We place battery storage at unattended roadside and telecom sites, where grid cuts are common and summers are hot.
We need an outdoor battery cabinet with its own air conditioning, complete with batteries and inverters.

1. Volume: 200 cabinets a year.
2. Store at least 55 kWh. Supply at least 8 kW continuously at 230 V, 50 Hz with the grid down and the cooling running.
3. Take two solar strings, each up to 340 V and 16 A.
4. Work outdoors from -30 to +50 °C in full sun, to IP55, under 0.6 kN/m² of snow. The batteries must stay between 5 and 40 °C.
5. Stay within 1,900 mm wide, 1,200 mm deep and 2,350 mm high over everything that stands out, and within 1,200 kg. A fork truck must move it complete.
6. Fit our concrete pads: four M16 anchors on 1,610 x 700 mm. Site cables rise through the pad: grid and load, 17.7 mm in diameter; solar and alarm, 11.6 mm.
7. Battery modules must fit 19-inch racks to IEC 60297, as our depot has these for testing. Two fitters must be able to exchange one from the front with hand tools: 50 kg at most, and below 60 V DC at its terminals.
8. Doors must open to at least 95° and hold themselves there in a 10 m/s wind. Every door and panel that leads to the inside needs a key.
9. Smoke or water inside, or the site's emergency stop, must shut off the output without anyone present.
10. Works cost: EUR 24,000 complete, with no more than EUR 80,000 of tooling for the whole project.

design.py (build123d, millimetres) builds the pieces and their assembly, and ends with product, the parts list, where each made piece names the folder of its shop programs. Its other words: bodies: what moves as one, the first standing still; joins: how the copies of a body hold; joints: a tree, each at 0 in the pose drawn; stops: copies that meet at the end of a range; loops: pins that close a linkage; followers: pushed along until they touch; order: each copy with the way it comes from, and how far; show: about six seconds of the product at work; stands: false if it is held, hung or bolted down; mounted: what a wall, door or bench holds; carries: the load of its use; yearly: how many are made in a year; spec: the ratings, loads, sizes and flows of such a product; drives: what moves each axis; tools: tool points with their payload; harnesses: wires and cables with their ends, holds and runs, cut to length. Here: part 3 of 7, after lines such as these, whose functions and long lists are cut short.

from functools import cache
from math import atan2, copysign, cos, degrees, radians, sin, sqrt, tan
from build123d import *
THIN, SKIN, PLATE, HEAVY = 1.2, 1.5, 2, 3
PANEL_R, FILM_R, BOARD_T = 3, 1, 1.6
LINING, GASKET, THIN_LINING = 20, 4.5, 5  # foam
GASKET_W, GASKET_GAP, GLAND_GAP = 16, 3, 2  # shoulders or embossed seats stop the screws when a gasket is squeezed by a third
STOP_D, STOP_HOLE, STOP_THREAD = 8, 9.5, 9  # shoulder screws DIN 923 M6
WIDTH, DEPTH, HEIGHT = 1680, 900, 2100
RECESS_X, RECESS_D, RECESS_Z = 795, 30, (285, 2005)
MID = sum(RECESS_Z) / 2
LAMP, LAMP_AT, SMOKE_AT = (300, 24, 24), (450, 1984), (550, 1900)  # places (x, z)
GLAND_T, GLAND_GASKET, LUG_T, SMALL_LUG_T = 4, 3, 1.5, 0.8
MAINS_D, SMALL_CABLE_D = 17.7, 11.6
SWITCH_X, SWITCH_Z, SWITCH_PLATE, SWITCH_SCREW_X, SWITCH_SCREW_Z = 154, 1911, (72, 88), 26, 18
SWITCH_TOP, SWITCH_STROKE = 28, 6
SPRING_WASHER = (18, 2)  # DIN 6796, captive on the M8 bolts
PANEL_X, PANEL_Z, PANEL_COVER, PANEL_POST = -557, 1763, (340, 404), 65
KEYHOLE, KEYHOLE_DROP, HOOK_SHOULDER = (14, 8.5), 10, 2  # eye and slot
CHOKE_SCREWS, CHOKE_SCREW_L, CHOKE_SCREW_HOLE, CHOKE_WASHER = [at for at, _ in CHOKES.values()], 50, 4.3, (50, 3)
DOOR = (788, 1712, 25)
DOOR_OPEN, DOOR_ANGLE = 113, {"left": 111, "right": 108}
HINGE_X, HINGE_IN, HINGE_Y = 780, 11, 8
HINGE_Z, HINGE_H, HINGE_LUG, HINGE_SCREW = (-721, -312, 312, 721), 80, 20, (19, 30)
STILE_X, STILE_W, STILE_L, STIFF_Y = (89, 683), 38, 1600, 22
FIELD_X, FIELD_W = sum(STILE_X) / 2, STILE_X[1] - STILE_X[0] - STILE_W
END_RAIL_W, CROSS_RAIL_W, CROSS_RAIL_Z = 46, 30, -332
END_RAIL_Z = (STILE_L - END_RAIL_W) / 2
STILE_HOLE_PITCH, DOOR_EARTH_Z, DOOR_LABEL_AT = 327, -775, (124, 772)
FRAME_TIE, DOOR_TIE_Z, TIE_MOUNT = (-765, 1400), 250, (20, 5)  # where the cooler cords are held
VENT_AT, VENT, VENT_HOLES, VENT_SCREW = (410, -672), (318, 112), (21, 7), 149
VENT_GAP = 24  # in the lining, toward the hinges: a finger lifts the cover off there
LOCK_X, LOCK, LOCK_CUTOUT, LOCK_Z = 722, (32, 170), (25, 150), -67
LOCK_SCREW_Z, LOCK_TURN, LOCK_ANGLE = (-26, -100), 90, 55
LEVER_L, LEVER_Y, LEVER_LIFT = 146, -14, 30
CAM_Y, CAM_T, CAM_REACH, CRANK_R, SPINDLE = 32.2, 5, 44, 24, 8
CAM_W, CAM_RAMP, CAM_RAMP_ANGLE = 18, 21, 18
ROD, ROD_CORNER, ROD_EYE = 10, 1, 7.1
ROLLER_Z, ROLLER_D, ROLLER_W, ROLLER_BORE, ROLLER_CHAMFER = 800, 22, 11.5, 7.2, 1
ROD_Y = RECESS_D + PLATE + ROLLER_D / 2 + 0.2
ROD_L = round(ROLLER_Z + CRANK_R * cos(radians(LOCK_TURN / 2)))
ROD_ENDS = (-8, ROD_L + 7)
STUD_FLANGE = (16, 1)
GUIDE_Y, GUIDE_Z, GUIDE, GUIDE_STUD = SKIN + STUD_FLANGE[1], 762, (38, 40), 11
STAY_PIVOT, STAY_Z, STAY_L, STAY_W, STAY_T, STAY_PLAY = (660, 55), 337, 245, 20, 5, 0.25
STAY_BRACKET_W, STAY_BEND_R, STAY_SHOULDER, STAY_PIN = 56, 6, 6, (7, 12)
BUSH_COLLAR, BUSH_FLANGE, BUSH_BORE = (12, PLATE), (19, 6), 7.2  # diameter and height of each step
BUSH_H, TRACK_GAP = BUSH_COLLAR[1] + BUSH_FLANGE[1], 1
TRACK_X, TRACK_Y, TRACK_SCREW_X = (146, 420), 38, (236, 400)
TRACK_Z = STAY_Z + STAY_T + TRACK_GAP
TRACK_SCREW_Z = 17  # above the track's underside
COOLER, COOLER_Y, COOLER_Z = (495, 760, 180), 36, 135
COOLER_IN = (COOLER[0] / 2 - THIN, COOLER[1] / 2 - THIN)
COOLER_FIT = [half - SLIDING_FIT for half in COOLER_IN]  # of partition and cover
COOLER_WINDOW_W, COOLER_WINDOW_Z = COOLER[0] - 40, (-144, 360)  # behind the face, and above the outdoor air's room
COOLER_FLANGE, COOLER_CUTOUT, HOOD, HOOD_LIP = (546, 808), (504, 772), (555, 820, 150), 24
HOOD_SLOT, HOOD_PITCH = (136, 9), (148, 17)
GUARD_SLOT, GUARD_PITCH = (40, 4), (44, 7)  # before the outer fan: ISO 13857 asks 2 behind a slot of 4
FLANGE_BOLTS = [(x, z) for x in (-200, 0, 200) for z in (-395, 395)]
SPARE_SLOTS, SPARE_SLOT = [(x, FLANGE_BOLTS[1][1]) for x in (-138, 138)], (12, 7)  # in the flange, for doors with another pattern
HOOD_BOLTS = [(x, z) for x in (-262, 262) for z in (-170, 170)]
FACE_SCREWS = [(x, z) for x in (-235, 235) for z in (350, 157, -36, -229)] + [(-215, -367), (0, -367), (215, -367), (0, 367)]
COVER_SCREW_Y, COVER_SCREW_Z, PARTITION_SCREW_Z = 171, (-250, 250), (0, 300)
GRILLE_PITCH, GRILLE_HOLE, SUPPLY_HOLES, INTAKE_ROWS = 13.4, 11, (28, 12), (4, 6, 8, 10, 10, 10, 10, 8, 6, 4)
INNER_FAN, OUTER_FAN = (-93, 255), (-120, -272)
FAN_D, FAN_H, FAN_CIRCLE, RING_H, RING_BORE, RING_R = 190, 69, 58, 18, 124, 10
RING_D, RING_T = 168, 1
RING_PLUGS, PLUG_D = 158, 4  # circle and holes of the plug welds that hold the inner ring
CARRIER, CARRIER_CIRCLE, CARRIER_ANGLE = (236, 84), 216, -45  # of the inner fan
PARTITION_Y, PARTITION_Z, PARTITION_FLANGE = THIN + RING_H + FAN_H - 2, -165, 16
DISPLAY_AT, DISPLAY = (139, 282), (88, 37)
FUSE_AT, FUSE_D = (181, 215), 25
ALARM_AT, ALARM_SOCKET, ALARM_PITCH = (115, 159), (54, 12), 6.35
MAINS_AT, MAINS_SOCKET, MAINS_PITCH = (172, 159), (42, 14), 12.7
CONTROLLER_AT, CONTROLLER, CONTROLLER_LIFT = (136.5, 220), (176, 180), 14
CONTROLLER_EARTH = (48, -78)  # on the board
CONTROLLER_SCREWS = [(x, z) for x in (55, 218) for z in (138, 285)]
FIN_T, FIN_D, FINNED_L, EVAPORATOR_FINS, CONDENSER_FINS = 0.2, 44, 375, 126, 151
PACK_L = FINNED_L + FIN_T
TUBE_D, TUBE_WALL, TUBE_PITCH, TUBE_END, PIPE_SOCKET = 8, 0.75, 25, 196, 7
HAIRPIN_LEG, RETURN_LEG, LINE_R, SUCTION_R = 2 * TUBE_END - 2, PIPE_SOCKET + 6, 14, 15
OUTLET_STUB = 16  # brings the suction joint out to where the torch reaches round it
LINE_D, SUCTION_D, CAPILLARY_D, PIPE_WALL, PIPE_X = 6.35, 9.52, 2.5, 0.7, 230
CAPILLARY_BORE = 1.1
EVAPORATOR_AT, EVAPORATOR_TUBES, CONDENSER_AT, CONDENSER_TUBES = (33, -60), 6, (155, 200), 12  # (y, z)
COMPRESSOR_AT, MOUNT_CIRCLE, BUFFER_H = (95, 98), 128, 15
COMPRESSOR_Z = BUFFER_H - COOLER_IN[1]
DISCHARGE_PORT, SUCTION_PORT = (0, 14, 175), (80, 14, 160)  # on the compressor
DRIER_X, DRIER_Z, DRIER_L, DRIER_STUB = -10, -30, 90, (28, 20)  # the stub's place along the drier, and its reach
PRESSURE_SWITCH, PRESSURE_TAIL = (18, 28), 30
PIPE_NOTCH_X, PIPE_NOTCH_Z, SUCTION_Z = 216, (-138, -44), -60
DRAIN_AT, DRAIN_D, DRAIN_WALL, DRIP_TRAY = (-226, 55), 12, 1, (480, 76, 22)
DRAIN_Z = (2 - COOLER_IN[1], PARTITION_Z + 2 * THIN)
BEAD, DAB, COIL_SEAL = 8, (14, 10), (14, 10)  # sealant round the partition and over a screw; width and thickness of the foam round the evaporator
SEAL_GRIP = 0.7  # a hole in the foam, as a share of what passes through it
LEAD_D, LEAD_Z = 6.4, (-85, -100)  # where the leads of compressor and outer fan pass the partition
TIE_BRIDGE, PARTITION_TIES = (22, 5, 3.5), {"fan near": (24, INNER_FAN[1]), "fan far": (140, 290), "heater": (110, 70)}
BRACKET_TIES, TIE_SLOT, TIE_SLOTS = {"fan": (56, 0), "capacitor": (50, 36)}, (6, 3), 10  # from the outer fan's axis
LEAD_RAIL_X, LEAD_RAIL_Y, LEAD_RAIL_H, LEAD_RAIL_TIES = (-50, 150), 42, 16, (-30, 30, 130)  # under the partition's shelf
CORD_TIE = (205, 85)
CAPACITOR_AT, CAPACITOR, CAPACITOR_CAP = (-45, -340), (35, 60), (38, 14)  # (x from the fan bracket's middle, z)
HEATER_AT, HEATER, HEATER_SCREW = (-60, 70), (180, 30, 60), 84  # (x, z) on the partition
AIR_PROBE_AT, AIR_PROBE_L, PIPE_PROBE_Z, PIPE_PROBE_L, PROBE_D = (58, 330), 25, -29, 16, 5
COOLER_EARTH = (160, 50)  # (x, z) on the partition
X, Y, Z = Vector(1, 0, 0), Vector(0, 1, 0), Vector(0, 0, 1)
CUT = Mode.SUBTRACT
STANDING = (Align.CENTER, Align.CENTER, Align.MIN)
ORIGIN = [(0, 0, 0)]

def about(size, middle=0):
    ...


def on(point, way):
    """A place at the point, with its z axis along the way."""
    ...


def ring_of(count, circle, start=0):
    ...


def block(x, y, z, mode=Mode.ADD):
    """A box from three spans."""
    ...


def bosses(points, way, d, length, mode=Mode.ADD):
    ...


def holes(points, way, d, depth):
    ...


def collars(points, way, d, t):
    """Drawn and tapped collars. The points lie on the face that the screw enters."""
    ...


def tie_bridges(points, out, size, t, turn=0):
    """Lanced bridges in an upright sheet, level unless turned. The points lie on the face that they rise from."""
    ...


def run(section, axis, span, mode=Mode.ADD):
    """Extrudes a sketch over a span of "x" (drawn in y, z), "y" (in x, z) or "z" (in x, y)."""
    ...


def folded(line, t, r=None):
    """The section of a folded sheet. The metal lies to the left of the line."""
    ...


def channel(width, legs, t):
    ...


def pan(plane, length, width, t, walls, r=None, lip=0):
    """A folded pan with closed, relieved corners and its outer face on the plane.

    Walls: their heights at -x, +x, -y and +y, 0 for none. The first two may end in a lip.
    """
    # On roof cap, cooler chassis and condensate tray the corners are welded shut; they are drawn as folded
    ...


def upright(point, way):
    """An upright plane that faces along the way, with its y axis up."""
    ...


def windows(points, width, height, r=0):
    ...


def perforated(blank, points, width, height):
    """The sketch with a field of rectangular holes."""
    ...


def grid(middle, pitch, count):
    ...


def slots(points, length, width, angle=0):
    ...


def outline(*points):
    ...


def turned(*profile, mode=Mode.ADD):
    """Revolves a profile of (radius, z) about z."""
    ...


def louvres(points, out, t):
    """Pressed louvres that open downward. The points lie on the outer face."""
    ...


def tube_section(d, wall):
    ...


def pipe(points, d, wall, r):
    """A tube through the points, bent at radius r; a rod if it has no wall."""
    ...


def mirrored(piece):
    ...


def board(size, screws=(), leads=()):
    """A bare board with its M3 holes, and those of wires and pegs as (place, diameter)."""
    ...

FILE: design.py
# Door, drawn for the left hand in the door's coordinates


@cache
def make_left_door_leaf():
    wide, high, deep = DOOR
    with BuildPart() as leaf:
        pan(upright((wide / 2, 0, 0), Y), wide, high, SKIN, [deep] * 4, PANEL_R)
        run(windows([(0, z) for z in HINGE_Z], 11, HINGE_H + 3), "y", (0, deep), CUT)
        run(windows([(FIELD_X, COOLER_Z)], *COOLER_CUTOUT, 2), "y", (0, SKIN), CUT)
        run(windows([(LOCK_X, LOCK_Z)], *LOCK_CUTOUT), "y", (0, SKIN), CUT)
        holes([(FIELD_X + x, 0, COOLER_Z + z) for x, z in HOOD_BOLTS], Y, 6.6, SKIN)
        collars([(FIELD_X + x, SKIN, COOLER_Z + z) for x, z in FLANGE_BOLTS], -Y, 6, SKIN)
        louvres([(x, 0, z) for x, z in grid(VENT_AT, (92, 22), (3, 4))], -Y, SKIN)
    return leaf.part


def make_right_door_leaf():
    return mirrored(make_left_door_leaf())


def stiffener(width, length, axis):
    """A channel whose back is on y = 0 and whose legs reach the leaf."""
    section = channel(width, STIFF_Y - SKIN, SKIN)
    run(Rot(0, 0, 180 if axis == "z" else 90) * section, axis, about(length))


def make_door_stile():
    with BuildPart() as stile:
        stiffener(STILE_W, STILE_L, "z")
        holes([(x, 0, z) for x, z in grid((0, 0), (0, STILE_HOLE_PITCH), (1, 5))], -Y, 8, SKIN)
        collars([(0, 0, DOOR_EARTH_Z)], -Y, 6, SKIN)
    return stile.part


def make_door_head_rail():
    with BuildPart() as rail:
        stiffener(END_RAIL_W, FIELD_W, "x")
    return rail.part


def make_door_foot_rail():
    screw_z = TRACK_Z + TRACK_SCREW_Z - MID + END_RAIL_Z
    with BuildPart() as rail:
        stiffener(END_RAIL_W, FIELD_W, "x")
        collars([(s * (x - FIELD_X), 0, screw_z) for x in TRACK_SCREW_X for s in (-1, 1)], -Y, 4, SKIN)  # for a track of either hand
    return rail.part


def make_door_cross_rail():
    with BuildPart() as rail:
        stiffener(CROSS_RAIL_W, FIELD_W, "x")
    return rail.part


FIELD_TOP = STILE_L / 2 - END_RAIL_W
UPPER_LINING = (COOLER_Z + COOLER_FLANGE[1] / 2, FIELD_TOP)
MIDDLE_LINING = (CROSS_RAIL_Z + CROSS_RAIL_W / 2, COOLER_Z - COOLER_FLANGE[1] / 2)
LOWER_LINING = (-FIELD_TOP, CROSS_RAIL_Z - CROSS_RAIL_W / 2)


def door_lining(span):
    block(about(FIELD_W - 1), about(LINING), about(span[1] - span[0] - 1))


def make_upper_door_lining():
    with BuildPart() as lining:
        door_lining(UPPER_LINING)
    return lining.part


def make_middle_door_lining():
    with BuildPart() as lining:
        door_lining(MIDDLE_LINING)
    return lining.part


@cache
def make_left_lower_lining():
    with BuildPart() as lining:
        door_lining(LOWER_LINING)
        block(about(VENT[0] + VENT_GAP + 1, VENT_AT[0] - VENT_GAP / 2 - FIELD_X), about(LINING), about(VENT[1] + 1, VENT_AT[1] - sum(LOWER_LINING) / 2), CUT)
    return lining.part


def make_right_lower_lining():
    return mirrored(make_left_lower_lining())


VENT_D, FILTER_T = 25, 24


def make_vent_cover():
    """A perforated pan over the filter mat; its rim is on y = 0."""
    with BuildPart() as cover:
        pan(upright((0, VENT_D, 0), -Y), *VENT, THIN, [VENT_D] * 4)
        run(windows(grid((0, 0), (GRILLE_PITCH, GRILLE_PITCH), VENT_HOLES), GRILLE_HOLE, GRILLE_HOLE), "y", (VENT_D - THIN, VENT_D), CUT)
        holes([(s * VENT_SCREW, VENT_D, 0) for s in (-1, 1)], -Y, 5, THIN)
    return cover.part


def make_vent_filter():
    with BuildPart() as mat:
        Box(VENT[0] - 3, VENT[1] - 3, FILTER_T, align=STANDING)
        holes([(x, 0, 0) for x in about(2 * VENT_SCREW)], Z, STUD_FLANGE[0] + 2, VENT_D)
    return mat.part


def make_hinge_block():
    """The half on the frame, with the pin on z; its foot lies toward +x and +y."""
    foot = RECESS_D - HINGE_Y
    with BuildPart() as half:
        for z in (-HINGE_H / 2, HINGE_H / 2 - HINGE_LUG):
            with BuildSketch(Plane.XY.offset(z)):
                Circle(6)
                Polygon((-5, 3), (3, -5), (28, 13), (28, foot), (8, foot), align=None)
            extrude(amount=HINGE_LUG)
        block((13, 28), (13, foot), about(HINGE_H))
        Cylinder(3, HINGE_H)
        holes([(HINGE_SCREW[0], foot, s * HINGE_SCREW[1]) for s in (-1, 1)], -Y, 6, 11)
    return half.part


def make_hinge_knuckle():
    """The half on the leaf."""
    high, skin = HINGE_H - 2 * HINGE_LUG - 0.2, SKIN - HINGE_Y
    with BuildPart() as half:
        Cylinder(6, high)
        block((0, 24), (skin, skin + 4), about(high))
        Hole(3.05)
    return half.part


def make_handle_housing():
    """The dish outside the door. The spindle is on y, the door's face on y = 0."""
    with BuildPart() as dish:
        run(windows([(0, LOCK_Z)], *LOCK, 12), "y", (-8, 0))
        run(windows(grid((0, -88), (27, 0), (2, 1)), 5, 100), "y", (-17, -8))  # the pocket's walls
        run(windows([(0, LOCK_Z)], LOCK_CUTOUT[0] - 0.4, LOCK_CUTOUT[1] - 0.4), "y", (0, 15))
        holes([(0, -8, 0)], Y, 12.1, 23)
        holes([(0, -8, 14 - LEVER_L)], Y, 18.5, 21)  # takes the lock barrel
        holes([(0, 15, z) for z in LOCK_SCREW_Z], -Y, 4, 9)
    return dish.part


def make_handle_back_cover():
    with BuildPart() as cover:
        run(windows([(0, LOCK_Z)], *LOCK, 12), "y", (SKIN, 18))
        fillet(cover.faces().sort_by(Axis.Y)[-1].edges(), 2)
        run(windows([(0, LOCK_Z)], *LOCK_CUTOUT), "y", (SKIN, 15.5), CUT)
        holes([(0, 18, 0)], -Y, 12.4, 3)
        holes([(0, 18, z) for z in LOCK_SCREW_Z], -Y, 4.5, 3)
    return cover.part


def make_handle_spindle():
    """A forked head for the lever, and a square for the cam."""
    with BuildPart() as spindle:
        bosses([(0, -8.1, 0)], -Y, 26, 13)
        block(about(12.2), (-22, -8.7), about(26), CUT)
        bosses([(-10, LEVER_Y, 0)], X, 5, 20)
        bosses([(0, -8.1, 0)], Y, 12, CAM_Y + 8.1)
        block(about(SPINDLE), (CAM_Y, CAM_Y + CAM_T - 0.2), about(SPINDLE))
        holes([(0, CAM_Y + CAM_T, 0)], -Y, 6, 14)
    return spindle.part


def make_handle_lever():
    """Its pivot is on x, and it points to -z."""
    with BuildPart() as lever:
        bosses([(-6, 0, 0)], X, 10, 12)
        block(about(12), about(10), (-20, 0))
        run(windows([(0, -9 - LEVER_L / 2)], 21, LEVER_L - 18, 6), "y", about(10))
        run(outline((-5, -60), (-11, -95), (-11, 6 - LEVER_L), (-5, 2 - LEVER_L)), "x", about(18))  # the key's shutter
        bosses([(0, 5, 14 - LEVER_L)], Y, 13, 19)  # lock barrel
        holes([(-6, 0, 0)], X, 5.1, 12)
    return lever.part


def make_lock_cam():
    """A tongue toward +x, whose bent tip draws the door in; and a pair of crank arms for a door of either hand."""
    tip = Vector(CAM_REACH, 0) + X.rotate(Axis.Z, CAM_RAMP_ANGLE) * CAM_RAMP
    with BuildPart() as cam:
        with BuildSketch():
            Circle(18)
            for angle in (-45, 45):
                SlotCenterToCenter(2 * CRANK_R, 14, rotation=angle)
        extrude(amount=CAM_T)
        run(folded([(0, 0), (CAM_REACH, 0), tip], CAM_T, 1.5 * CAM_T), "y", about(CAM_W))
        block(about(SPINDLE + 0.2), about(SPINDLE + 0.2), (0, CAM_T), CUT)
        holes([(x, y, 0) for x, y in ring_of(4, 2 * CRANK_R, 45)], Z, 5, CAM_T)  # tapped M5
    return cam.part


def make_lock_rod():
    """The crank's eye is on y; the roller's axle is across the far end."""
    with BuildPart() as rod:
        run(windows([(0, 0)], ROD, ROD, ROD_CORNER), "z", ROD_ENDS)
        holes([(0, -ROD / 2, 0)], Y, ROD_EYE, ROD)
        holes([(-ROD / 2, 0, ROD_L)], X, 5, ROD)  # tapped M5
    return rod.part


def make_lock_roller():
    with BuildPart() as roller:
        Cylinder(ROLLER_D / 2, ROLLER_W, align=STANDING)
        chamfer(roller.edges().filter_by(GeomType.CIRCLE), ROLLER_CHAMFER)
        holes(ORIGIN, Z, ROLLER_BORE, ROLLER_W)
    return roller.part


def make_rod_guide():
    """Its back lies on the studs' flanges at y = 0; the rod passes both legs."""
    wide, high = GUIDE
    leg = ROD_Y - GUIDE_Y + 11
    with BuildPart() as guide:
        run(folded([(leg, high / 2), (0, high / 2), (0, -high / 2), (leg, -high / 2)], PLATE), "x", about(wide))
        run(windows([(0, ROD_Y - GUIDE_Y)], ROD + 2, ROD + 0.8), "z", about(high), CUT)
        holes([(s * GUIDE_STUD, 0, 0) for s in (-1, 1)], Y, 6, PLATE)
    return guide.part


def stay_pin(angle):
    """Where the stay's pin lies along the door, at this opening."""
    x, y, a = HINGE_X - STAY_PIVOT[0], STAY_PIVOT[1] - HINGE_Y, radians(angle)
    along, across = x * cos(a) - y * sin(a), x * sin(a) + y * cos(a) - (TRACK_Y - HINGE_Y)
    return HINGE_IN + along + sqrt(STAY_L**2 - across**2)


def make_stay_arm():
    with BuildPart() as arm:
        with BuildSketch():
            with Locations((STAY_L / 2, 0)):
                SlotCenterToCenter(STAY_L, STAY_W)
            Circle(3.6, mode=CUT)  # turns on the pivot screw's shoulder
            with Locations((STAY_L, 0)):
                Circle(2.5, mode=CUT)  # tapped M5
        extrude(amount=STAY_T)
    return arm.part


@cache
def make_left_stay_track():
    """Its underside is on z = 0. The slot's near end stops the door, and is widened so that the bush's collar drops in."""
    near, held, far = stay_pin(max(DOOR_ANGLE.values())) + STAY_PLAY, stay_pin(min(DOOR_ANGLE.values())) - STAY_PLAY, stay_pin(0) + 12
    with BuildPart() as track:
        run(folded([(STIFF_Y, 26), (STIFF_Y, 0), (TRACK_Y + 18, 0)], PLATE), "x", TRACK_X)
        for end, (d, _) in ((far, STAY_PIN), (held, BUSH_COLLAR)):
            run(slots([((near + end) / 2, TRACK_Y)], end - near + d + 2 * STAY_PLAY, d + 2 * STAY_PLAY), "z", (0, PLATE), CUT)
        holes([(x, STIFF_Y, TRACK_SCREW_Z) for x in TRACK_SCREW_X], Y, 4.5, PLATE)
    return track.part


def make_right_stay_track():
    return mirrored(make_left_stay_track())


def make_stay_bush():
    """Slides on the stay's pin and rides on the track. Its collar drops in at the end, and holds the door open until it is lifted."""
    with BuildPart() as bush:
        bosses(ORIGIN, Z, *BUSH_COLLAR)
        bosses([(0, 0, BUSH_COLLAR[1])], Z, *BUSH_FLANGE)
        holes(ORIGIN, Z, BUSH_BORE, BUSH_H)
    return bush.part


def make_door_switch():
    """Its face is on y = 0."""
    with BuildPart() as case:
        block(about(64), (0, 26), (-10, SWITCH_TOP))
        block(about(30.2), (0, 16), about(10.2), CUT)
        holes([(s * SWITCH_SCREW_X, 0, SWITCH_SCREW_Z) for s in (-1, 1)], Y, 4, 8)
    return case.part


def make_door_switch_plunger():
    tip = STIFF_Y - SWITCH_STROKE - RECESS_D - 2 * PLATE
    with BuildPart() as plunger:
        block(about(30), (tip, 8), about(10))
        chamfer(plunger.faces().sort_by(Axis.Y)[0].edges(), 1)
    return plunger.part


# Cooler, in the cooler's coordinates

PILOT, CLEAR = 3.2, 4.8  # holes for the 4.2 tapping screws


def compressor_feet():
    return [(COMPRESSOR_AT[0] + x, COMPRESSOR_AT[1] + y) for x, y in ring_of(3, MOUNT_CIRCLE, 60)]


def make_cooler_chassis():
    """Below the window, its own wall parts the outdoor air from the cabinet's."""
    wide, high, deep = COOLER
    with BuildPart() as chassis:
        pan(upright((0, THIN, 0), Y), wide, high, THIN, [deep - THIN] * 4)
        run(windows([(0, sum(COOLER_WINDOW_Z) / 2)], COOLER_WINDOW_W, COOLER_WINDOW_Z[1] - COOLER_WINDOW_Z[0], 5), "y", (THIN, 2 * THIN), CUT)
        holes([(x, THIN, z) for x, z in FACE_SCREWS], Y, PILOT, THIN)
        holes([(-wide / 2, COVER_SCREW_Y, z) for z in COVER_SCREW_Z], X, CLEAR, wide)
        holes([(-wide / 2, PARTITION_Y - PARTITION_FLANGE / 2, z) for z in PARTITION_SCREW_Z], X, CLEAR, wide)
        holes([(x, y, -high / 2) for x, y in compressor_feet()], Z, 7, THIN)
        holes([(*DRAIN_AT, -high / 2)], Z, DRAIN_D + 4, THIN)  # for condensate and rain
    return chassis.part


def cooler_ring(size, window, hole, t):
    with BuildPart() as ring:
        with BuildSketch(Plane.XZ):
            RectangleRounded(*size, 4)
            Rectangle(*window, mode=CUT)
            with Locations(*FLANGE_BOLTS, *HOOD_BOLTS):
                Circle(hole / 2, mode=CUT)
        extrude(amount=-t)
    return ring.part


def make_cooler_flange():
    ring = cooler_ring(COOLER_FLANGE, COOLER[:2], STOP_HOLE, PLATE)
    with BuildPart() as flange:
        add(ring)
        run(slots(SPARE_SLOTS, *SPARE_SLOT), "y", (0, PLATE), CUT)
    return flange.part


def make_cooler_gasket():
    return cooler_ring([side - 1 for side in COOLER_FLANGE], COOLER_CUTOUT, STOP_D, GASKET)


def make_cooler_face():
    x, z = INNER_FAN
    intake = [p for k, count in enumerate(INTAKE_ROWS) for p in grid((x, z + (k - (len(INTAKE_ROWS) - 1) / 2) * GRILLE_PITCH), (GRILLE_PITCH, 0), (count, 1))]
    supply = grid((0, EVAPORATOR_AT[1]), (GRILLE_PITCH, GRILLE_PITCH), SUPPLY_HOLES)
    with BuildSketch() as blank:
        RectangleRounded(*COOLER[:2], 3)
        for at, (wide, high) in ((DISPLAY_AT, DISPLAY), (ALARM_AT, ALARM_SOCKET), (MAINS_AT, MAINS_SOCKET)):
            with Locations(at):
                Rectangle(wide + 1, high + 1, mode=CUT)
        with Locations(FUSE_AT):
            Circle((FUSE_D + 1) / 2, mode=CUT)
        with Locations(CORD_TIE), GridLocations(9, 0, 2, 1):
            Rectangle(3, 6, mode=CUT)  # for the cord's tie
        with Locations(*FACE_SCREWS):
            Circle(CLEAR / 2, mode=CUT)
        with Locations(*CONTROLLER_SCREWS):
            Circle(2.1, mode=CUT)  # clinch standoffs
        with Locations(INNER_FAN), PolarLocations(RING_PLUGS / 2, 4, 45):
            Circle(PLUG_D / 2, mode=CUT)
    with BuildPart() as face:
        extrude(Plane.XZ * perforated(blank.sketch, intake + supply, GRILLE_HOLE, GRILLE_HOLE), amount=THIN, dir=Y, clean=False)
    return face.part

def make_cooler_cover():
    deep = COOLER[2]
    with BuildPart() as cover:
        pan(upright((0, deep, 0), -Y), 2 * COOLER_FIT[0], 2 * COOLER_FIT[1], THIN, [15] * 4)
        holes([(OUTER_FAN[0], deep, OUTER_FAN[1])], -Y, RING_BORE + 2 * RING_R, THIN)
        run(windows([(0, CONDENSER_AT[1])], 368, CONDENSER_TUBES * TUBE_PITCH - 8, 5), "y", (deep - THIN, deep), CUT)
        holes([(-COOLER_IN[0], COVER_SCREW_Y, z) for z in COVER_SCREW_Z], X, PILOT, 2 * COOLER_IN[0])
    return cover.part


def make_cooler_hood():
    """Its lips lie on the door at y = 0."""
    wide, high, deep = HOOD
    with BuildPart() as hood:
        pan(upright((0, deep, 0), -Y), wide, high, SKIN, [deep] * 4, PANEL_R, HOOD_LIP)
        collars([(x, 0, z) for x, z in HOOD_BOLTS], Y, 6, SKIN)
        run(windows(grid((0, 22), (100, 0), (5, 1)), 50, 7), "z", about(4, -high / 2), CUT)  # drains
        run(windows(grid((0, CONDENSER_AT[1]), HOOD_PITCH, (3, 18)), *HOOD_SLOT), "y", (deep - SKIN, deep), CUT)
        run(windows(grid((0, OUTER_FAN[1]), GUARD_PITCH, (10, 27)), *GUARD_SLOT), "y", (deep - SKIN, deep), CUT)
    return hood.part


def fan_screws(middle, y):
    return [(middle[0] + a, y, middle[1] + b) for a, b in ring_of(4, FAN_CIRCLE, 45)]


def carrier_screws(middle, y):
    return [(middle[0] + a, y, middle[1] + b) for a, b in ring_of(2, CARRIER_CIRCLE, CARRIER_ANGLE)]


def make_fan_carrier():
    """Lies on the partition at y = 0, and comes out with the inner fan through the open face."""
    with BuildPart() as carrier:
        with BuildSketch(Plane.XZ):
            RectangleRounded(*CARRIER, 30, rotation=CARRIER_ANGLE)
        extrude(amount=PLATE)
        holes(fan_screws((0, 0), 0) + carrier_screws((0, 0), 0), -Y, 4.5, PLATE)
    return carrier.part


def heater_screws(y):
    return [(x, y, HEATER_AT[1]) for x in about(2 * HEATER_SCREW, HEATER_AT[0])]


def pipe_notch():
    block((PIPE_NOTCH_X, COOLER[0] / 2), (0, COOLER[2]), PIPE_NOTCH_Z, CUT)


def make_partition():
    """Parts the two air streams; its shelf reaches forward under the evaporator."""
    half, top, back = *COOLER_FIT, PARTITION_Y + THIN
    with BuildPart() as wall:
        pan(upright((0, back, (top + PARTITION_Z) / 2), -Y), 2 * half, top - PARTITION_Z, THIN, (PARTITION_FLANGE, PARTITION_FLANGE, back - 3 * THIN, PARTITION_FLANGE))
        pipe_notch()
        holes(fan_screws(INNER_FAN, PARTITION_Y), Y, 10, THIN)  # room for the heads behind the fan's carrier
        holes(heater_screws(PARTITION_Y), Y, 4.5, THIN)
        collars([(COOLER_EARTH[0], PARTITION_Y, COOLER_EARTH[1]), *carrier_screws(INNER_FAN, PARTITION_Y)], Y, 4, THIN)
        holes([(-half, PARTITION_Y - PARTITION_FLANGE / 2, z) for z in PARTITION_SCREW_Z], X, PILOT, 2 * half)
        holes([(*DRAIN_AT, PARTITION_Z)], Z, DRAIN_D + 0.4, THIN)
        tie_bridges([(x, PARTITION_Y, z) for x, z in PARTITION_TIES.values()], -Y, TIE_BRIDGE, THIN)  # the lining closes them from behind
    return wall.part


def make_partition_sealant():
    """One bead on the outdoor side, all round the partition and its shelf. It runs on round the wall below, and over the tips of the face's screws there."""
    (half, top), back, under = COOLER_IN, PARTITION_Y + THIN, (PARTITION_Z - BEAD, PARTITION_Z)
    wall, tips = (2 * THIN, 2 * THIN + BEAD), [(x, 2 * THIN, z) for x, z in FACE_SCREWS if z < PARTITION_Z]
    with BuildPart() as bead:
        block(about(2 * half), wall, (-top, PARTITION_Z))
        chamfer(bead.faces().sort_by(Axis.Y)[0].edges().sort_by(Axis.Z)[:-1], THIN)
        block(about(2 * (half - BEAD)), wall, (BEAD - top, under[0]), CUT)
        bosses(tips, Y, *DAB)
        holes(tips, Y, CLEAR, BEAD)
        block(about(2 * half), (back, back + BEAD), (top - BEAD, top))
        for s in (-1, 1):
            side = (s * (half - BEAD), s * half)
            block(side, (back, back + BEAD), (under[0], top))
            block(side, (wall[1], back), under)
        block((PIPE_NOTCH_X, half), (0, PARTITION_Y - PARTITION_FLANGE + LINING), PIPE_NOTCH_Z, CUT)  # it passes over the pipe seal
    return bead.part


def make_lead_rail():
    """Hangs under the partition's shelf, which is on z = 0, and keeps the outdoor leads from fan and compressor."""
    with BuildPart() as rail:
        run(folded([(LEAD_RAIL_Y, -LEAD_RAIL_H), (LEAD_RAIL_Y, 0), (LEAD_RAIL_Y - LEAD_RAIL_H, 0)], THIN), "x", LEAD_RAIL_X)
        run(slots([(x, 1 - LEAD_RAIL_H / 2) for x in LEAD_RAIL_TIES], 14, 3), "y", (LEAD_RAIL_Y - THIN, LEAD_RAIL_Y), CUT)
    return rail.part


def make_partition_lining():
    with BuildPart() as lining:
        block(about(PACK_L - 4), (0, THIN_LINING), (PARTITION_Z + 4, COOLER_IN[1] - BEAD - 2))
        holes([(INNER_FAN[0], 0, INNER_FAN[1])], Y, FAN_CIRCLE + 16, THIN_LINING)
        holes([*heater_screws(0), *carrier_screws(INNER_FAN, 0), (COOLER_EARTH[0], 0, COOLER_EARTH[1])], Y, 14, THIN_LINING)
    return lining.part


def tube_z(at, tubes):
    """The heights of a coil's tubes, from the lowest."""
    return [z for _, z in grid((0, at[1]), (0, TUBE_PITCH), (1, tubes))]


EVAPORATOR_Z, CONDENSER_Z = tube_z(EVAPORATOR_AT, EVAPORATOR_TUBES), tube_z(CONDENSER_AT, CONDENSER_TUBES)


def make_pipe_seal():
    """Fills the partition's notch; it is slit to go over both pipes."""
    with BuildPart() as seal:
        block((PIPE_NOTCH_X, COOLER_IN[0]), (0, LINING), PIPE_NOTCH_Z)
        for z, d in ((SUCTION_Z, SUCTION_D), (EVAPORATOR_Z[0], CAPILLARY_D), *[(z, LEAD_D) for z in LEAD_Z]):
            holes([(PIPE_X, 0, z)], Y, round(SEAL_GRIP * d, 1), LINING)
            block((PIPE_NOTCH_X, PIPE_X), (0, LINING), about(0.6, z), CUT)
    return seal.part


def make_coil_seal():
    """On the face, round the head and the ends of the evaporator: no air passes the coil by."""
    (wide, t), high = COIL_SEAL, EVAPORATOR_TUBES * TUBE_PITCH
    with BuildPart() as seal:
        run(windows([(0, wide / 2 - 2)], PACK_L + 2 * wide - 2, high + wide, 5), "z", (0, t))
        run(windows([(0, -wide / 2 - 2)], PACK_L - 2, high + wide, 5), "z", (0, t), CUT)
    return seal.part


def make_fan_bracket():
    """Stands on the chassis's floor, about the outer fan's axis; the fan lies on y = 0."""
    floor = -COOLER_IN[1] - OUTER_FAN[1]
    with BuildPart() as bracket:
        pan(upright((0, 0, (floor + 50) / 2), -Y), 140, 50 - floor, PLATE, (20, 20, 30, 0))
        holes(fan_screws((0, 0), 0), -Y, 4.5, PLATE)
        run(windows([(x, a) for x, z in BRACKET_TIES.values() for a in about(TIE_SLOTS, z)], *TIE_SLOT), "y", (-PLATE, 0), CUT)
        collars([(CAPACITOR_AT[0], -PLATE, CAPACITOR_AT[1] - OUTER_FAN[1])], Y, 8, PLATE)
    return bracket.part


def make_inlet_ring():
    r = RING_BORE / 2
    with BuildPart() as ring:
        revolve(Plane.XZ * folded([(r, RING_H), (r, 0), (RING_D / 2, 0)], RING_T, RING_R - RING_T), Axis.Z)
        for rim, size in ((-1, 0.7), (0, 0.1)):
            chamfer(ring.edges().filter_by(GeomType.CIRCLE).group_by(Axis.Z)[-1].sort_by(SortBy.RADIUS)[rim], size)
    return ring.part


def make_fan_motor():
    with BuildPart() as stator:
        turned((0, 0), (36, 0), (36, 12), (30, 12), (30, 44), (0, 44))
        holes([(x, y, 0) for x, y in ring_of(4, FAN_CIRCLE, 45)], Z, 4, 9)
    return stator.part


def make_fan_impeller():
    """Seven backward-curved blades between a back plate on the outer rotor and a shroud."""
    r, eye = FAN_D / 2, RING_BORE / 2 + 4
    with BuildPart() as wheel:
        turned((30.05, 12.1), (r, 12.1), (r, 14), (38, 14), (38, 44), (32, 50), (0, 50), (0, 44.1), (30.05, 44.1))
        turned((eye, 58), (r, 58), (r, 60), (eye + 2, 60), (eye + 2, FAN_H), (eye, FAN_H))
        with BuildSketch(Plane.XY.offset(14)):
            with PolarLocations(0, 7):
                add(fan_blade())
        extrude(amount=44)
    return wheel.part


def fan_blade():
    with BuildSketch() as blade:
        with BuildLine():
            ThreePointArc((62, 0), (73, 28), (70, 62))
            Line((70, 62), (68, 62))
            ThreePointArc((68, 62), (71, 28), (60, 0))
            Line((60, 0), (62, 0))
        make_face()
    return blade.sketch


def fin_holes(tubes):
    return grid((0, 0), (0, TUBE_PITCH), (1, tubes))


def fin_pitch(fins):
    return FINNED_L / (fins - 1)


def fin_pack(tubes, fins, drains=False):
    """Plate fins stacked along z, spaced by a flange at each end and a collar round each tube. If it drains, the lower end has no flange."""
    high, gaps, gap = tubes * TUBE_PITCH, grid((0, PACK_L / 2), (0, fin_pitch(fins)), (1, fins - 1)), fin_pitch(fins) - FIN_T
    with BuildSketch() as ladder:
        add(perforated(windows([(0, PACK_L / 2)], high, PACK_L), gaps, high - 2 * FIN_T, gap))
        if drains:
            add(Pos(-high / 2, 0) * windows(gaps, TUBE_PITCH, gap), mode=CUT)
    with BuildPart() as pack:
        extrude(Plane.YZ.offset(-FIN_D / 2) * ladder.sketch, amount=FIN_D, dir=X, clean=False)
        bosses(fin_holes(tubes), Z, TUBE_D + 2 * FIN_T, PACK_L)
        holes(fin_holes(tubes), Z, TUBE_D, PACK_L)
    return pack.part


def make_evaporator_fins():
    return fin_pack(EVAPORATOR_TUBES, EVAPORATOR_FINS, drains=True)


def make_condenser_fins():
    return fin_pack(CONDENSER_TUBES, CONDENSER_FINS)


def end_plate(tubes, reach):
    """Lies against the fins at x = 0; its foot is `reach` from the tubes along +y and turns outward."""
    with BuildPart() as plate:
        run(folded([(18, reach), (0, reach), (0, -FIN_D / 2)], THIN), "z", about(tubes * TUBE_PITCH + 8))
        holes([(0, 0, z) for z in tube_z((0, 0), tubes)], X, TUBE_D, THIN)
    return plate.part


def make_evaporator_end_plate():
    return end_plate(EVAPORATOR_TUBES, PARTITION_Y - EVAPORATOR_AT[0])


def make_condenser_end_plate():
    return end_plate(CONDENSER_TUBES, CONDENSER_AT[0] - PARTITION_Y - THIN)


def u_tube(d, wall, legs, stub=0):
    """Its ends are on x = 0, one above the other, but for a stub on the upper one. Its bend lies toward +x."""
    r = TUBE_PITCH / 2
    with BuildPart() as tube:
        with BuildLine() as path:
            Line((0, 0, -r), (legs, 0, -r))
            ThreePointArc((legs, 0, -r), (legs + r, 0, 0), (legs, 0, r))
            Line((legs, 0, r), (-stub, 0, r))
        sweep(Plane((0, 0, -r), z_dir=X) * tube_section(d, wall), path.wire())
    return tube.part


def make_hairpin():
    return u_tube(TUBE_D, TUBE_WALL, HAIRPIN_LEG)


def make_outlet_hairpin():
    return u_tube(TUBE_D, TUBE_WALL, HAIRPIN_LEG, OUTLET_STUB)


def make_return_bend():
    return u_tube(LINE_D, PIPE_WALL, RETURN_LEG)


def compressor_port(port, depth):
    return (COMPRESSOR_AT[0] + port[0], COMPRESSOR_AT[1] + port[1], COMPRESSOR_Z + port[2] - depth)


def discharge_way():
    """The corners of the hot gas line, from the compressor to the top of the condenser."""
    x, y, z = compressor_port(DISCHARGE_PORT, PIPE_SOCKET)
    coil, top = CONDENSER_AT[0], CONDENSER_Z[-1]
    return [(x, y, z), (x, y, 0), (PIPE_X, y, 0), (PIPE_X, y, top), (PIPE_X, coil, top), (TUBE_END - PIPE_SOCKET, coil, top)]


def liquid_way():
    """From the foot of the condenser to the drier."""
    y, low, turn = CONDENSER_AT[0], CONDENSER_Z[0], DRIER_X - 30
    return [(TUBE_END - PIPE_SOCKET, y, low), (PIPE_X, y, low), (PIPE_X, y, 20), (turn, y, 20), (turn, y, DRIER_Z), (DRIER_X + PIPE_SOCKET, y, DRIER_Z)]


def suction_way():
    """From the top of the evaporator through the partition to the compressor."""
    x, y, z = compressor_port(SUCTION_PORT, PIPE_SOCKET)
    coil, top, out, low = EVAPORATOR_AT[0], EVAPORATOR_Z[-1], 166, -155
    return [(TUBE_END + OUTLET_STUB - PIPE_SOCKET + 1, coil, top), (PIPE_X, coil, top), (PIPE_X, coil, SUCTION_Z), (PIPE_X, out, SUCTION_Z), (PIPE_X, out, low), (x, y, low), (x, y, z)]


def make_discharge_pipe():
    with BuildPart() as line:
        pipe(discharge_way(), LINE_D, PIPE_WALL, LINE_R)
    return line.part


def make_liquid_pipe():
    with BuildPart() as line:
        pipe(liquid_way(), LINE_D, PIPE_WALL, LINE_R)
    return line.part


def make_suction_pipe():
    with BuildPart() as line:
        pipe(suction_way(), SUCTION_D, PIPE_WALL, SUCTION_R)
    return line.part


def make_capillary():
    """Three turns between the drier and the evaporator, with a reducing sleeve at each end. Its 0.9 m pass the compressor's 7 g/s."""
    y, coil, low = CONDENSER_AT[0], EVAPORATOR_AT[0], EVAPORATOR_Z[0]
    start, end = (DRIER_X + DRIER_L - PIPE_SOCKET, y, DRIER_Z), (TUBE_END - PIPE_SOCKET, coil, low)
    loop = [(y, DRIER_Z), (y, DRIER_Z - 48), (y - 48, DRIER_Z - 48), (y - 48, DRIER_Z)]
    turns = [(116 + 2 * k, *loop[k % 4]) for k in range(13)]
    with BuildPart() as line:
        pipe([start, *turns, (turns[-1][0], y, low), (PIPE_X, y, low), (PIPE_X, coil, low), end], CAPILLARY_D, (CAPILLARY_D - CAPILLARY_BORE) / 2, 10)
        for tip in (start, end):
            extrude(Plane(tip, z_dir=X).offset(1) * tube_section(LINE_D, 2.2), amount=13)
    return line.part


def make_filter_drier():
    """Its service stub points to -y."""
    bore, end, (along, reach) = LINE_D / 2 + 0.075, DRIER_L, DRIER_STUB
    with BuildPart() as drier:
        turned((bore, 0), (4, 0), (4, 10), (9.5, 20), (9.5, end - 20), (4, end - 10), (4, end), (bore, end))
        bosses([(0, -reach, along)], Y, 8, reach - 2 * bore)
        holes([(0, -reach, along)], Y, 2 * bore, PIPE_SOCKET)
        holes([(0, -reach, along)], Y, 3, reach)
    return drier.part


def make_pressure_switch():
    """The tip of its tail is on z = 0; its leads are potted into the far end."""
    with BuildPart() as switch:
        bosses(ORIGIN, Z, LINE_D, PRESSURE_TAIL)
        bosses([(0, 0, PRESSURE_TAIL)], Z, *PRESSURE_SWITCH)
    return switch.part


def make_compressor():
    """Upright rotary compressor with its suction accumulator; its foot plate is on z = 0."""
    (dx, dy, dz), (sx, sy, sz) = DISCHARGE_PORT, SUCTION_PORT
    with BuildPart() as unit:
        with BuildSketch():
            with PolarLocations(MOUNT_CIRCLE / 4, 3, 60):
                SlotCenterToCenter(MOUNT_CIRCLE / 2, 22)
        extrude(amount=6)
        turned((0, 0), (42, 0), (50, 10), (50, 140), (52, 140), (52, 150), (42, 162), (0, 162))
        block(about(44), (-38, -2), (162, 184))  # terminal cover with overload cut-out
        bosses([(dx, dy, 160)], Z, 9, dz - 160)
        bosses([(sx, sy, 45)], Z, 42, 100)
        bosses([(sx, sy, 145)], Z, 12, sz - 145)
        pipe([(sx, sy, 46), (sx, sy, 24), (40, sy, 24)], 12, 0, 14)
        block((44, sx), about(16, sy), (100, 112))
        pipe([(sx, sy + 20, 125), (sx, sy + 40, 125), (sx, sy + 40, 80)], LINE_D, 0, 10)  # process tube, pinched and brazed after charging 185 g of R134a
        holes([DISCHARGE_PORT], -Z, LINE_D + 0.15, 12)
        holes([SUCTION_PORT], -Z, SUCTION_D + 0.15, 12)
        holes([(x, y, 0) for x, y in ring_of(3, MOUNT_CIRCLE, 60)], Z, 6, 6)
    return unit.part


def make_compressor_mount():
    with BuildPart() as mount:
        Cylinder(10, BUFFER_H, align=STANDING)
        bosses([(0, 0, BUFFER_H)], Z, 6, 10)
        holes(ORIGIN, Z, 6, 8)
    return mount.part


def make_run_capacitor():
    """Its leads are potted into the cap."""
    d, long = CAPACITOR
    with BuildPart() as can:
        Cylinder(d / 2, long, align=STANDING)
        bosses(ORIGIN, -Z, 8, 10)
        bosses([(0, 0, long)], Z, *CAPACITOR_CAP)
    return can.part


def make_cabinet_heater():
    """Two PTC bars with fins between insulating end blocks. It stands on z = 0, and the air passes along y."""
    long, deep, high = HEATER
    with BuildPart() as heater:
        run(windows(grid((0, 0), (2 * HEATER_SCREW, 0), (2, 1)), long - 2 * HEATER_SCREW, deep, 2), "z", (0, high))
        run(windows(grid((0, high - 25), (0, 24), (1, 2)), 16, 5), "x", about(2 * HEATER_SCREW))
        run(windows(grid((0, 0), (5, 0), (30, 1)), 1, deep - 8), "z", (12, high - 2))
        holes([(x, 0, 0) for x in about(2 * HEATER_SCREW)], Z, 4, 9)
    return heater.part


def make_air_probe():
    """Its foot is on z = 0, and its lead leaves toward -y."""
    with BuildPart() as probe:
        run(windows([(0, 0)], 16, 16, 2), "z", (0, 1.5))
        block(about(3), about(8), (0, 2 * PROBE_D))
        bosses([(0, -AIR_PROBE_L / 2, 2 * PROBE_D)], Y, PROBE_D, AIR_PROBE_L)
    return probe.part


def make_pipe_probe():
    """The sensor's sleeve, with a saddle for the pipe on z."""
    with BuildPart() as probe:
        with BuildSketch():
            Rectangle((SUCTION_D + PROBE_D) / 2, PROBE_D, align=(Align.MIN, Align.CENTER))
            with Locations(((SUCTION_D + PROBE_D) / 2, 0)):
                Circle(PROBE_D / 2)
            Circle(SUCTION_D / 2 + 0.03, mode=CUT)
        extrude(amount=PIPE_PROBE_L / 2, both=True)
    return probe.part


def make_condensate_tray():
    long, wide, high = DRIP_TRAY
    with BuildPart() as tray:
        pan(Plane((0, 4 + wide / 2, 0)), long, wide, THIN, [high] * 4)
        holes([(*DRAIN_AT, 0)], Z, DRAIN_D + 0.1, THIN)
    return tray.part


def make_drain_pipe():
    """Welded into the tray, it ends over the hole in the chassis's floor."""
    with BuildPart() as drain:
        run(tube_section(DRAIN_D, DRAIN_WALL), "z", DRAIN_Z)
    return drain.part


def make_cooler_board():
    return board(CONTROLLER, [(x - CONTROLLER_AT[0], z - CONTROLLER_AT[1]) for x, z in CONTROLLER_SCREWS], [(CONTROLLER_EARTH, 1.7)])


def make_cooler_display():
    """Like the sockets and the fuse holder, it stands on the board and reaches through the face."""
    with BuildPart() as display:
        Box(*DISPLAY, CONTROLLER_LIFT + 2, align=STANDING)
        block(about(56), about(18), about(1, CONTROLLER_LIFT + 2), CUT)
    return display.part


ALARM_WAYS, MAINS_WAYS = grid((0, 0), (ALARM_PITCH, 0), (8, 1)), grid((0, 0), (MAINS_PITCH, 0), (3, 1))


def header(size, ways, mouth):
    top = CONTROLLER_LIFT + 3
    with BuildPart() as socket:
        Box(*size, top, align=STANDING)
        run(windows(ways, mouth, 5), "z", (top - 6, top), CUT)
    return socket.part


def make_alarm_terminal():
    return header(ALARM_SOCKET, ALARM_WAYS, 4.5)


def make_mains_terminal():
    return header(MAINS_SOCKET, MAINS_WAYS, 7)


def make_fuse_holder():
    with BuildPart() as holder:
        turned((0, 0), (FUSE_D / 2, 0), (FUSE_D / 2, CONTROLLER_LIFT + 3), (10, CONTROLLER_LIFT + 6), (0, CONTROLLER_LIFT + 6))
        block(about(14), about(2), about(3, CONTROLLER_LIFT + 6), CUT)
    return holder.part


# Auxiliaries and fasteners


def make_cabinet_lamp():
    with BuildPart() as lamp:
        Box(*LAMP, align=STANDING)
        fillet(lamp.edges().filter_by(Axis.X).group_by(Axis.Z)[-1], 10)
    return lamp.part


def make_smoke_detector():
    with BuildPart() as detector:
        turned((0, 0), (50, 0), (50, 22), (30, 32), (26, 45), (0, 45))
    return detector.part


def make_water_sensor():
    with BuildPart() as sensor:
        block((-8, 60), about(30), (0, 3))
        block((10, 60), about(30), (0, 20))
        holes(ORIGIN, Z, 4.5, 3)
    return sensor.part


def hexagon(across, span):
    with BuildSketch() as section:
        RegularPolygon(across / 2, 6, major_radius=False)
    run(section.sketch, "z", span)


def gland(cable_d):
    with BuildPart() as body:
        turned((0, -9), (16, -9), (16, 30), (12, 35), (0, 35))
        hexagon(36, (0, 8))
        hexagon(36, (14, 28))
        holes([(0, 0, -9)], Z, cable_d, 44)
    return body.part


def make_cable_gland():
    return gland(MAINS_D)


def make_reduced_cable_gland():
    return gland(SMALL_CABLE_D)


def make_tie_mount():
    side, high = TIE_MOUNT
    with BuildPart() as mount:
        Box(side, side, 1.5, align=STANDING)
        block(about(10), about(6), (0, high))
        block(about(5), about(6), (1.5, high - 1.5), CUT)
    return mount.part


def make_grommet():
    with BuildPart() as grommet:
        turned((16, 2.2), (24, 2.2), (24, 0), (20, 0), (20, -PLATE), (21.5, -PLATE), (19.5, -PLATE - 3), (16, -PLATE - 3))
    return grommet.part


def pan_screw(d, length, head, high, tip=None):
    point = (0.4, -length) if tip else (0.4 * d, -length)
    with BuildPart() as screw:
        turned((0, -length), point, (d / 2, (tip or 0.1 * d) - length), (d / 2, 0), (head / 2, 0), (head / 2, 0.45 * high), (0.3 * head, high), (0, high))
        block(about(0.5 * head), about(0.12 * head), (0.5 * high, high), CUT)
        block(about(0.12 * head), about(0.5 * head), (0.5 * high, high), CUT)
    return screw.part


def make_screw_m3x6():
    return pan_screw(3, 6, 5.6, 2.4)


def make_screw_m4x8():
    return pan_screw(4, 8, 8, 3.1)


def make_screw_m4x12():
    return pan_screw(4, 12, 8, 3.1)


def make_choke_screw():
    """With its insulating washer, which bears on z = 0."""
    screw = pan_screw(4, CHOKE_SCREW_L, 8, 3.1)
    with BuildPart() as clamp:
        bosses(ORIGIN, Z, *CHOKE_WASHER)
        add(Pos(0, 0, CHOKE_WASHER[1]) * screw)
    return clamp.part


def make_screw_m6x8():
    return pan_screw(6, 8, 12, 4.6)


def make_screw_m6x12():
    return pan_screw(6, 12, 12, 4.6)


def make_tapping_screw():
    return pan_screw(4.2, 9.5, 8, 3.5, 3.4)


def make_fan_screw():
    return pan_screw(4.8, 13, 9.1, 4, 3.8)


def hexagon_bolt(d, length, across, high, washer=None):
    under = washer[1] if washer else 0
    with BuildPart() as bolt:
        hexagon(across, (under, under + high))
        bosses([(0, 0, under)], -Z, d, length)
        if washer:
            bosses(ORIGIN, Z, *washer)
    return bolt.part


def make_bolt_m4x8():
    return hexagon_bolt(4, 8, 7, 2.8)


def make_bolt_m8x12():
    return hexagon_bolt(8, 12, 13, 5.3, SPRING_WASHER)


def make_bolt_m8x20():
    return hexagon_bolt(8, 20, 13, 5.3, SPRING_WASHER)


def make_bolt_m12x20():
    return hexagon_bolt(12, 20, 18, 7.5)


def nut(d, across, high, flange=0):
    with BuildPart() as body:
        hexagon(across, (0, high))
        if flange:
            bosses(ORIGIN, Z, flange, 1)
        holes(ORIGIN, Z, d, high)
    return body.part


def make_weld_nut_m12():
    return nut(12, 19, 10)


def make_flange_nut_m4():
    return nut(4, 7, 4.5, 10)


def make_flange_nut_m5():
    return nut(5, 8, 5, 11.8)


def make_flange_nut_m6():
    return nut(6, 10, 6, 14.2)


def make_flange_nut_m8():
    return nut(8, 13, 8, 17.9)


def weld_stud(d, length):
    with BuildPart() as stud:
        bosses(ORIGIN, Z, *STUD_FLANGE)
        bosses(ORIGIN, Z, d, length)
    return stud.part


def make_vent_stud():
    return weld_stud(4, 30)


def make_guide_stud():
    return weld_stud(5, 10)


def make_earth_stud():
    return weld_stud(6, 12)


def shoulder_screw(d, shoulder):
    """DIN 923; the shoulder seats on z = 0."""
    thread, neck, head, high = {5: (7, 7, 11, 2.7), 6: (STOP_THREAD, STOP_D, 13, 3.1)}[d]
    with BuildPart() as screw:
        bosses(ORIGIN, -Z, d, thread)
        bosses(ORIGIN, Z, neck, shoulder)
        bosses([(0, 0, shoulder)], Z, head, high)
        block(about(head), about(d / 4), about(high, shoulder + high), CUT)
    return screw.part


def make_stay_screw():
    return shoulder_screw(5, STAY_PIN[1])


def make_stay_pivot_screw():
    return shoulder_screw(5, STAY_SHOULDER)


def make_rod_screw():
    return shoulder_screw(5, 12)


def make_gasket_screw():
    return shoulder_screw(6, PLATE + GASKET_GAP)


def make_gland_screw():
    return shoulder_screw(6, GLAND_T + GLAND_GAP)


def make_hook_screw():
    return shoulder_screw(6, HOOK_SHOULDER)


def make_standoff_m3x14():
    with BuildPart() as post:
        extrude(tube_section(4.2, 0.6), amount=CONTROLLER_LIFT)
    return post.part


def make_cover_post():
    with BuildPart() as post:
        hexagon(7, (0, PANEL_POST))
        bosses(ORIGIN, -Z, 4, 6)
        holes([(0, 0, PANEL_POST)], -Z, 4, 10)
    return post.part


# Where each copy sits, what it is joined to, and the order in which it goes in

PLACES, BODIES, JOINS, DEVICES = {}, {"frame": []}, [], {}
JOINTS, STOPS, LOOPS, FOLLOWERS, DRIVES = [], [], [], [], []
HERE = [Location()]


def rounded(vector):
    return [round(v, 5) + 0.0 for v in Vector(vector)]


class Unit:
    """A sub-assembly with its own coordinates and its steps."""

    def __init__(self, name, frame=Location(), body="frame"):
        self.name, self.frame, self.body, self.steps = name, frame, body, []

    def point(self, *point):
        return rounded((self.frame * Pos(*point)).position)

    def way(self, way):
        return rounded((self.frame * Pos(way)).position - self.frame.position)

    def copy(self, piece, place, body=None):
        PLACES.setdefault(piece, []).append(self.frame * place)
        name = f"{piece}-{len(PLACES[piece])}"
        BODIES.setdefault(body or self.body, []).append(name)
        return name

    def step(self, names, move):
        """Move: the way out of its place as a vector, or several in turn, or a word for what is fitted in place."""
        if isinstance(move, Vector):
            self.steps.append({"put": names, "from": self.way(move.normalized()), "travel": round(move.length)})
        elif isinstance(move, list):
            self.steps.append({"put": names, "path": [self.way(m) for m in move]})
        else:
            self.steps.append({"put": names, "in_place": move} if move else {"put": names})

    def put(self, piece, places=HERE, move=None, body=None, **joins):
        names = [self.copy(piece, getattr(place, "location", place), body) for place in places]
        self.step(names, move)
        for kind, partners in joins.items():
            join(names, partners, kind)
        return names

    def screw(self, piece, points, out, body=None, travel=16, then=None):
        return self.put(piece, [on(p, out) for p in points], [out * travel, *then] if then else out * travel, body)

    def fit(self, unit, move=None):
        self.steps.append({"group": unit.name, "steps": unit.steps})
        self.step([f"@{unit.name}"], move)


def join(firsts, seconds, kind):
    JOINS.extend([a, b, kind] for a in firsts for b in seconds)


def pairs(firsts, seconds, kind):
    JOINS.extend([a, b, kind] for a, b in zip(firsts, seconds))


def hinge(name, parent, at, axis, **words):
    JOINTS.append({"name": name, "type": "hinge", "on": parent, "moves": name, "at": at, "axis": axis, **words})


def nearest(piece, point):
    """The name of the copy that is placed nearest to the point."""
    gaps = [(place.position - Vector(point)).length for place in PLACES[piece]]
    return f"{piece}-{gaps.index(min(gaps)) + 1}"


HALF_TURN = Rot(0, 0, 180)


def both_ends(place, middle_y):
    """The place, and the same turned about the upright through (0, middle_y)."""
    return [place, Pos(0, 2 * middle_y) * HALF_TURN * place]


def plinth():
    unit = Unit("plinth")
    sides = unit.put("Plinth side", both_ends(Pos(-WIDTH / 2, DEPTH / 2), DEPTH / 2))
    beams = unit.put("Plinth beam", both_ends(Pos(0, PLATE), DEPTH / 2), Z * 220, weld=sides)
    unit.put("Plinth tie", [Pos(0, DEPTH / 2)], Z * 220, weld=beams)
    return unit
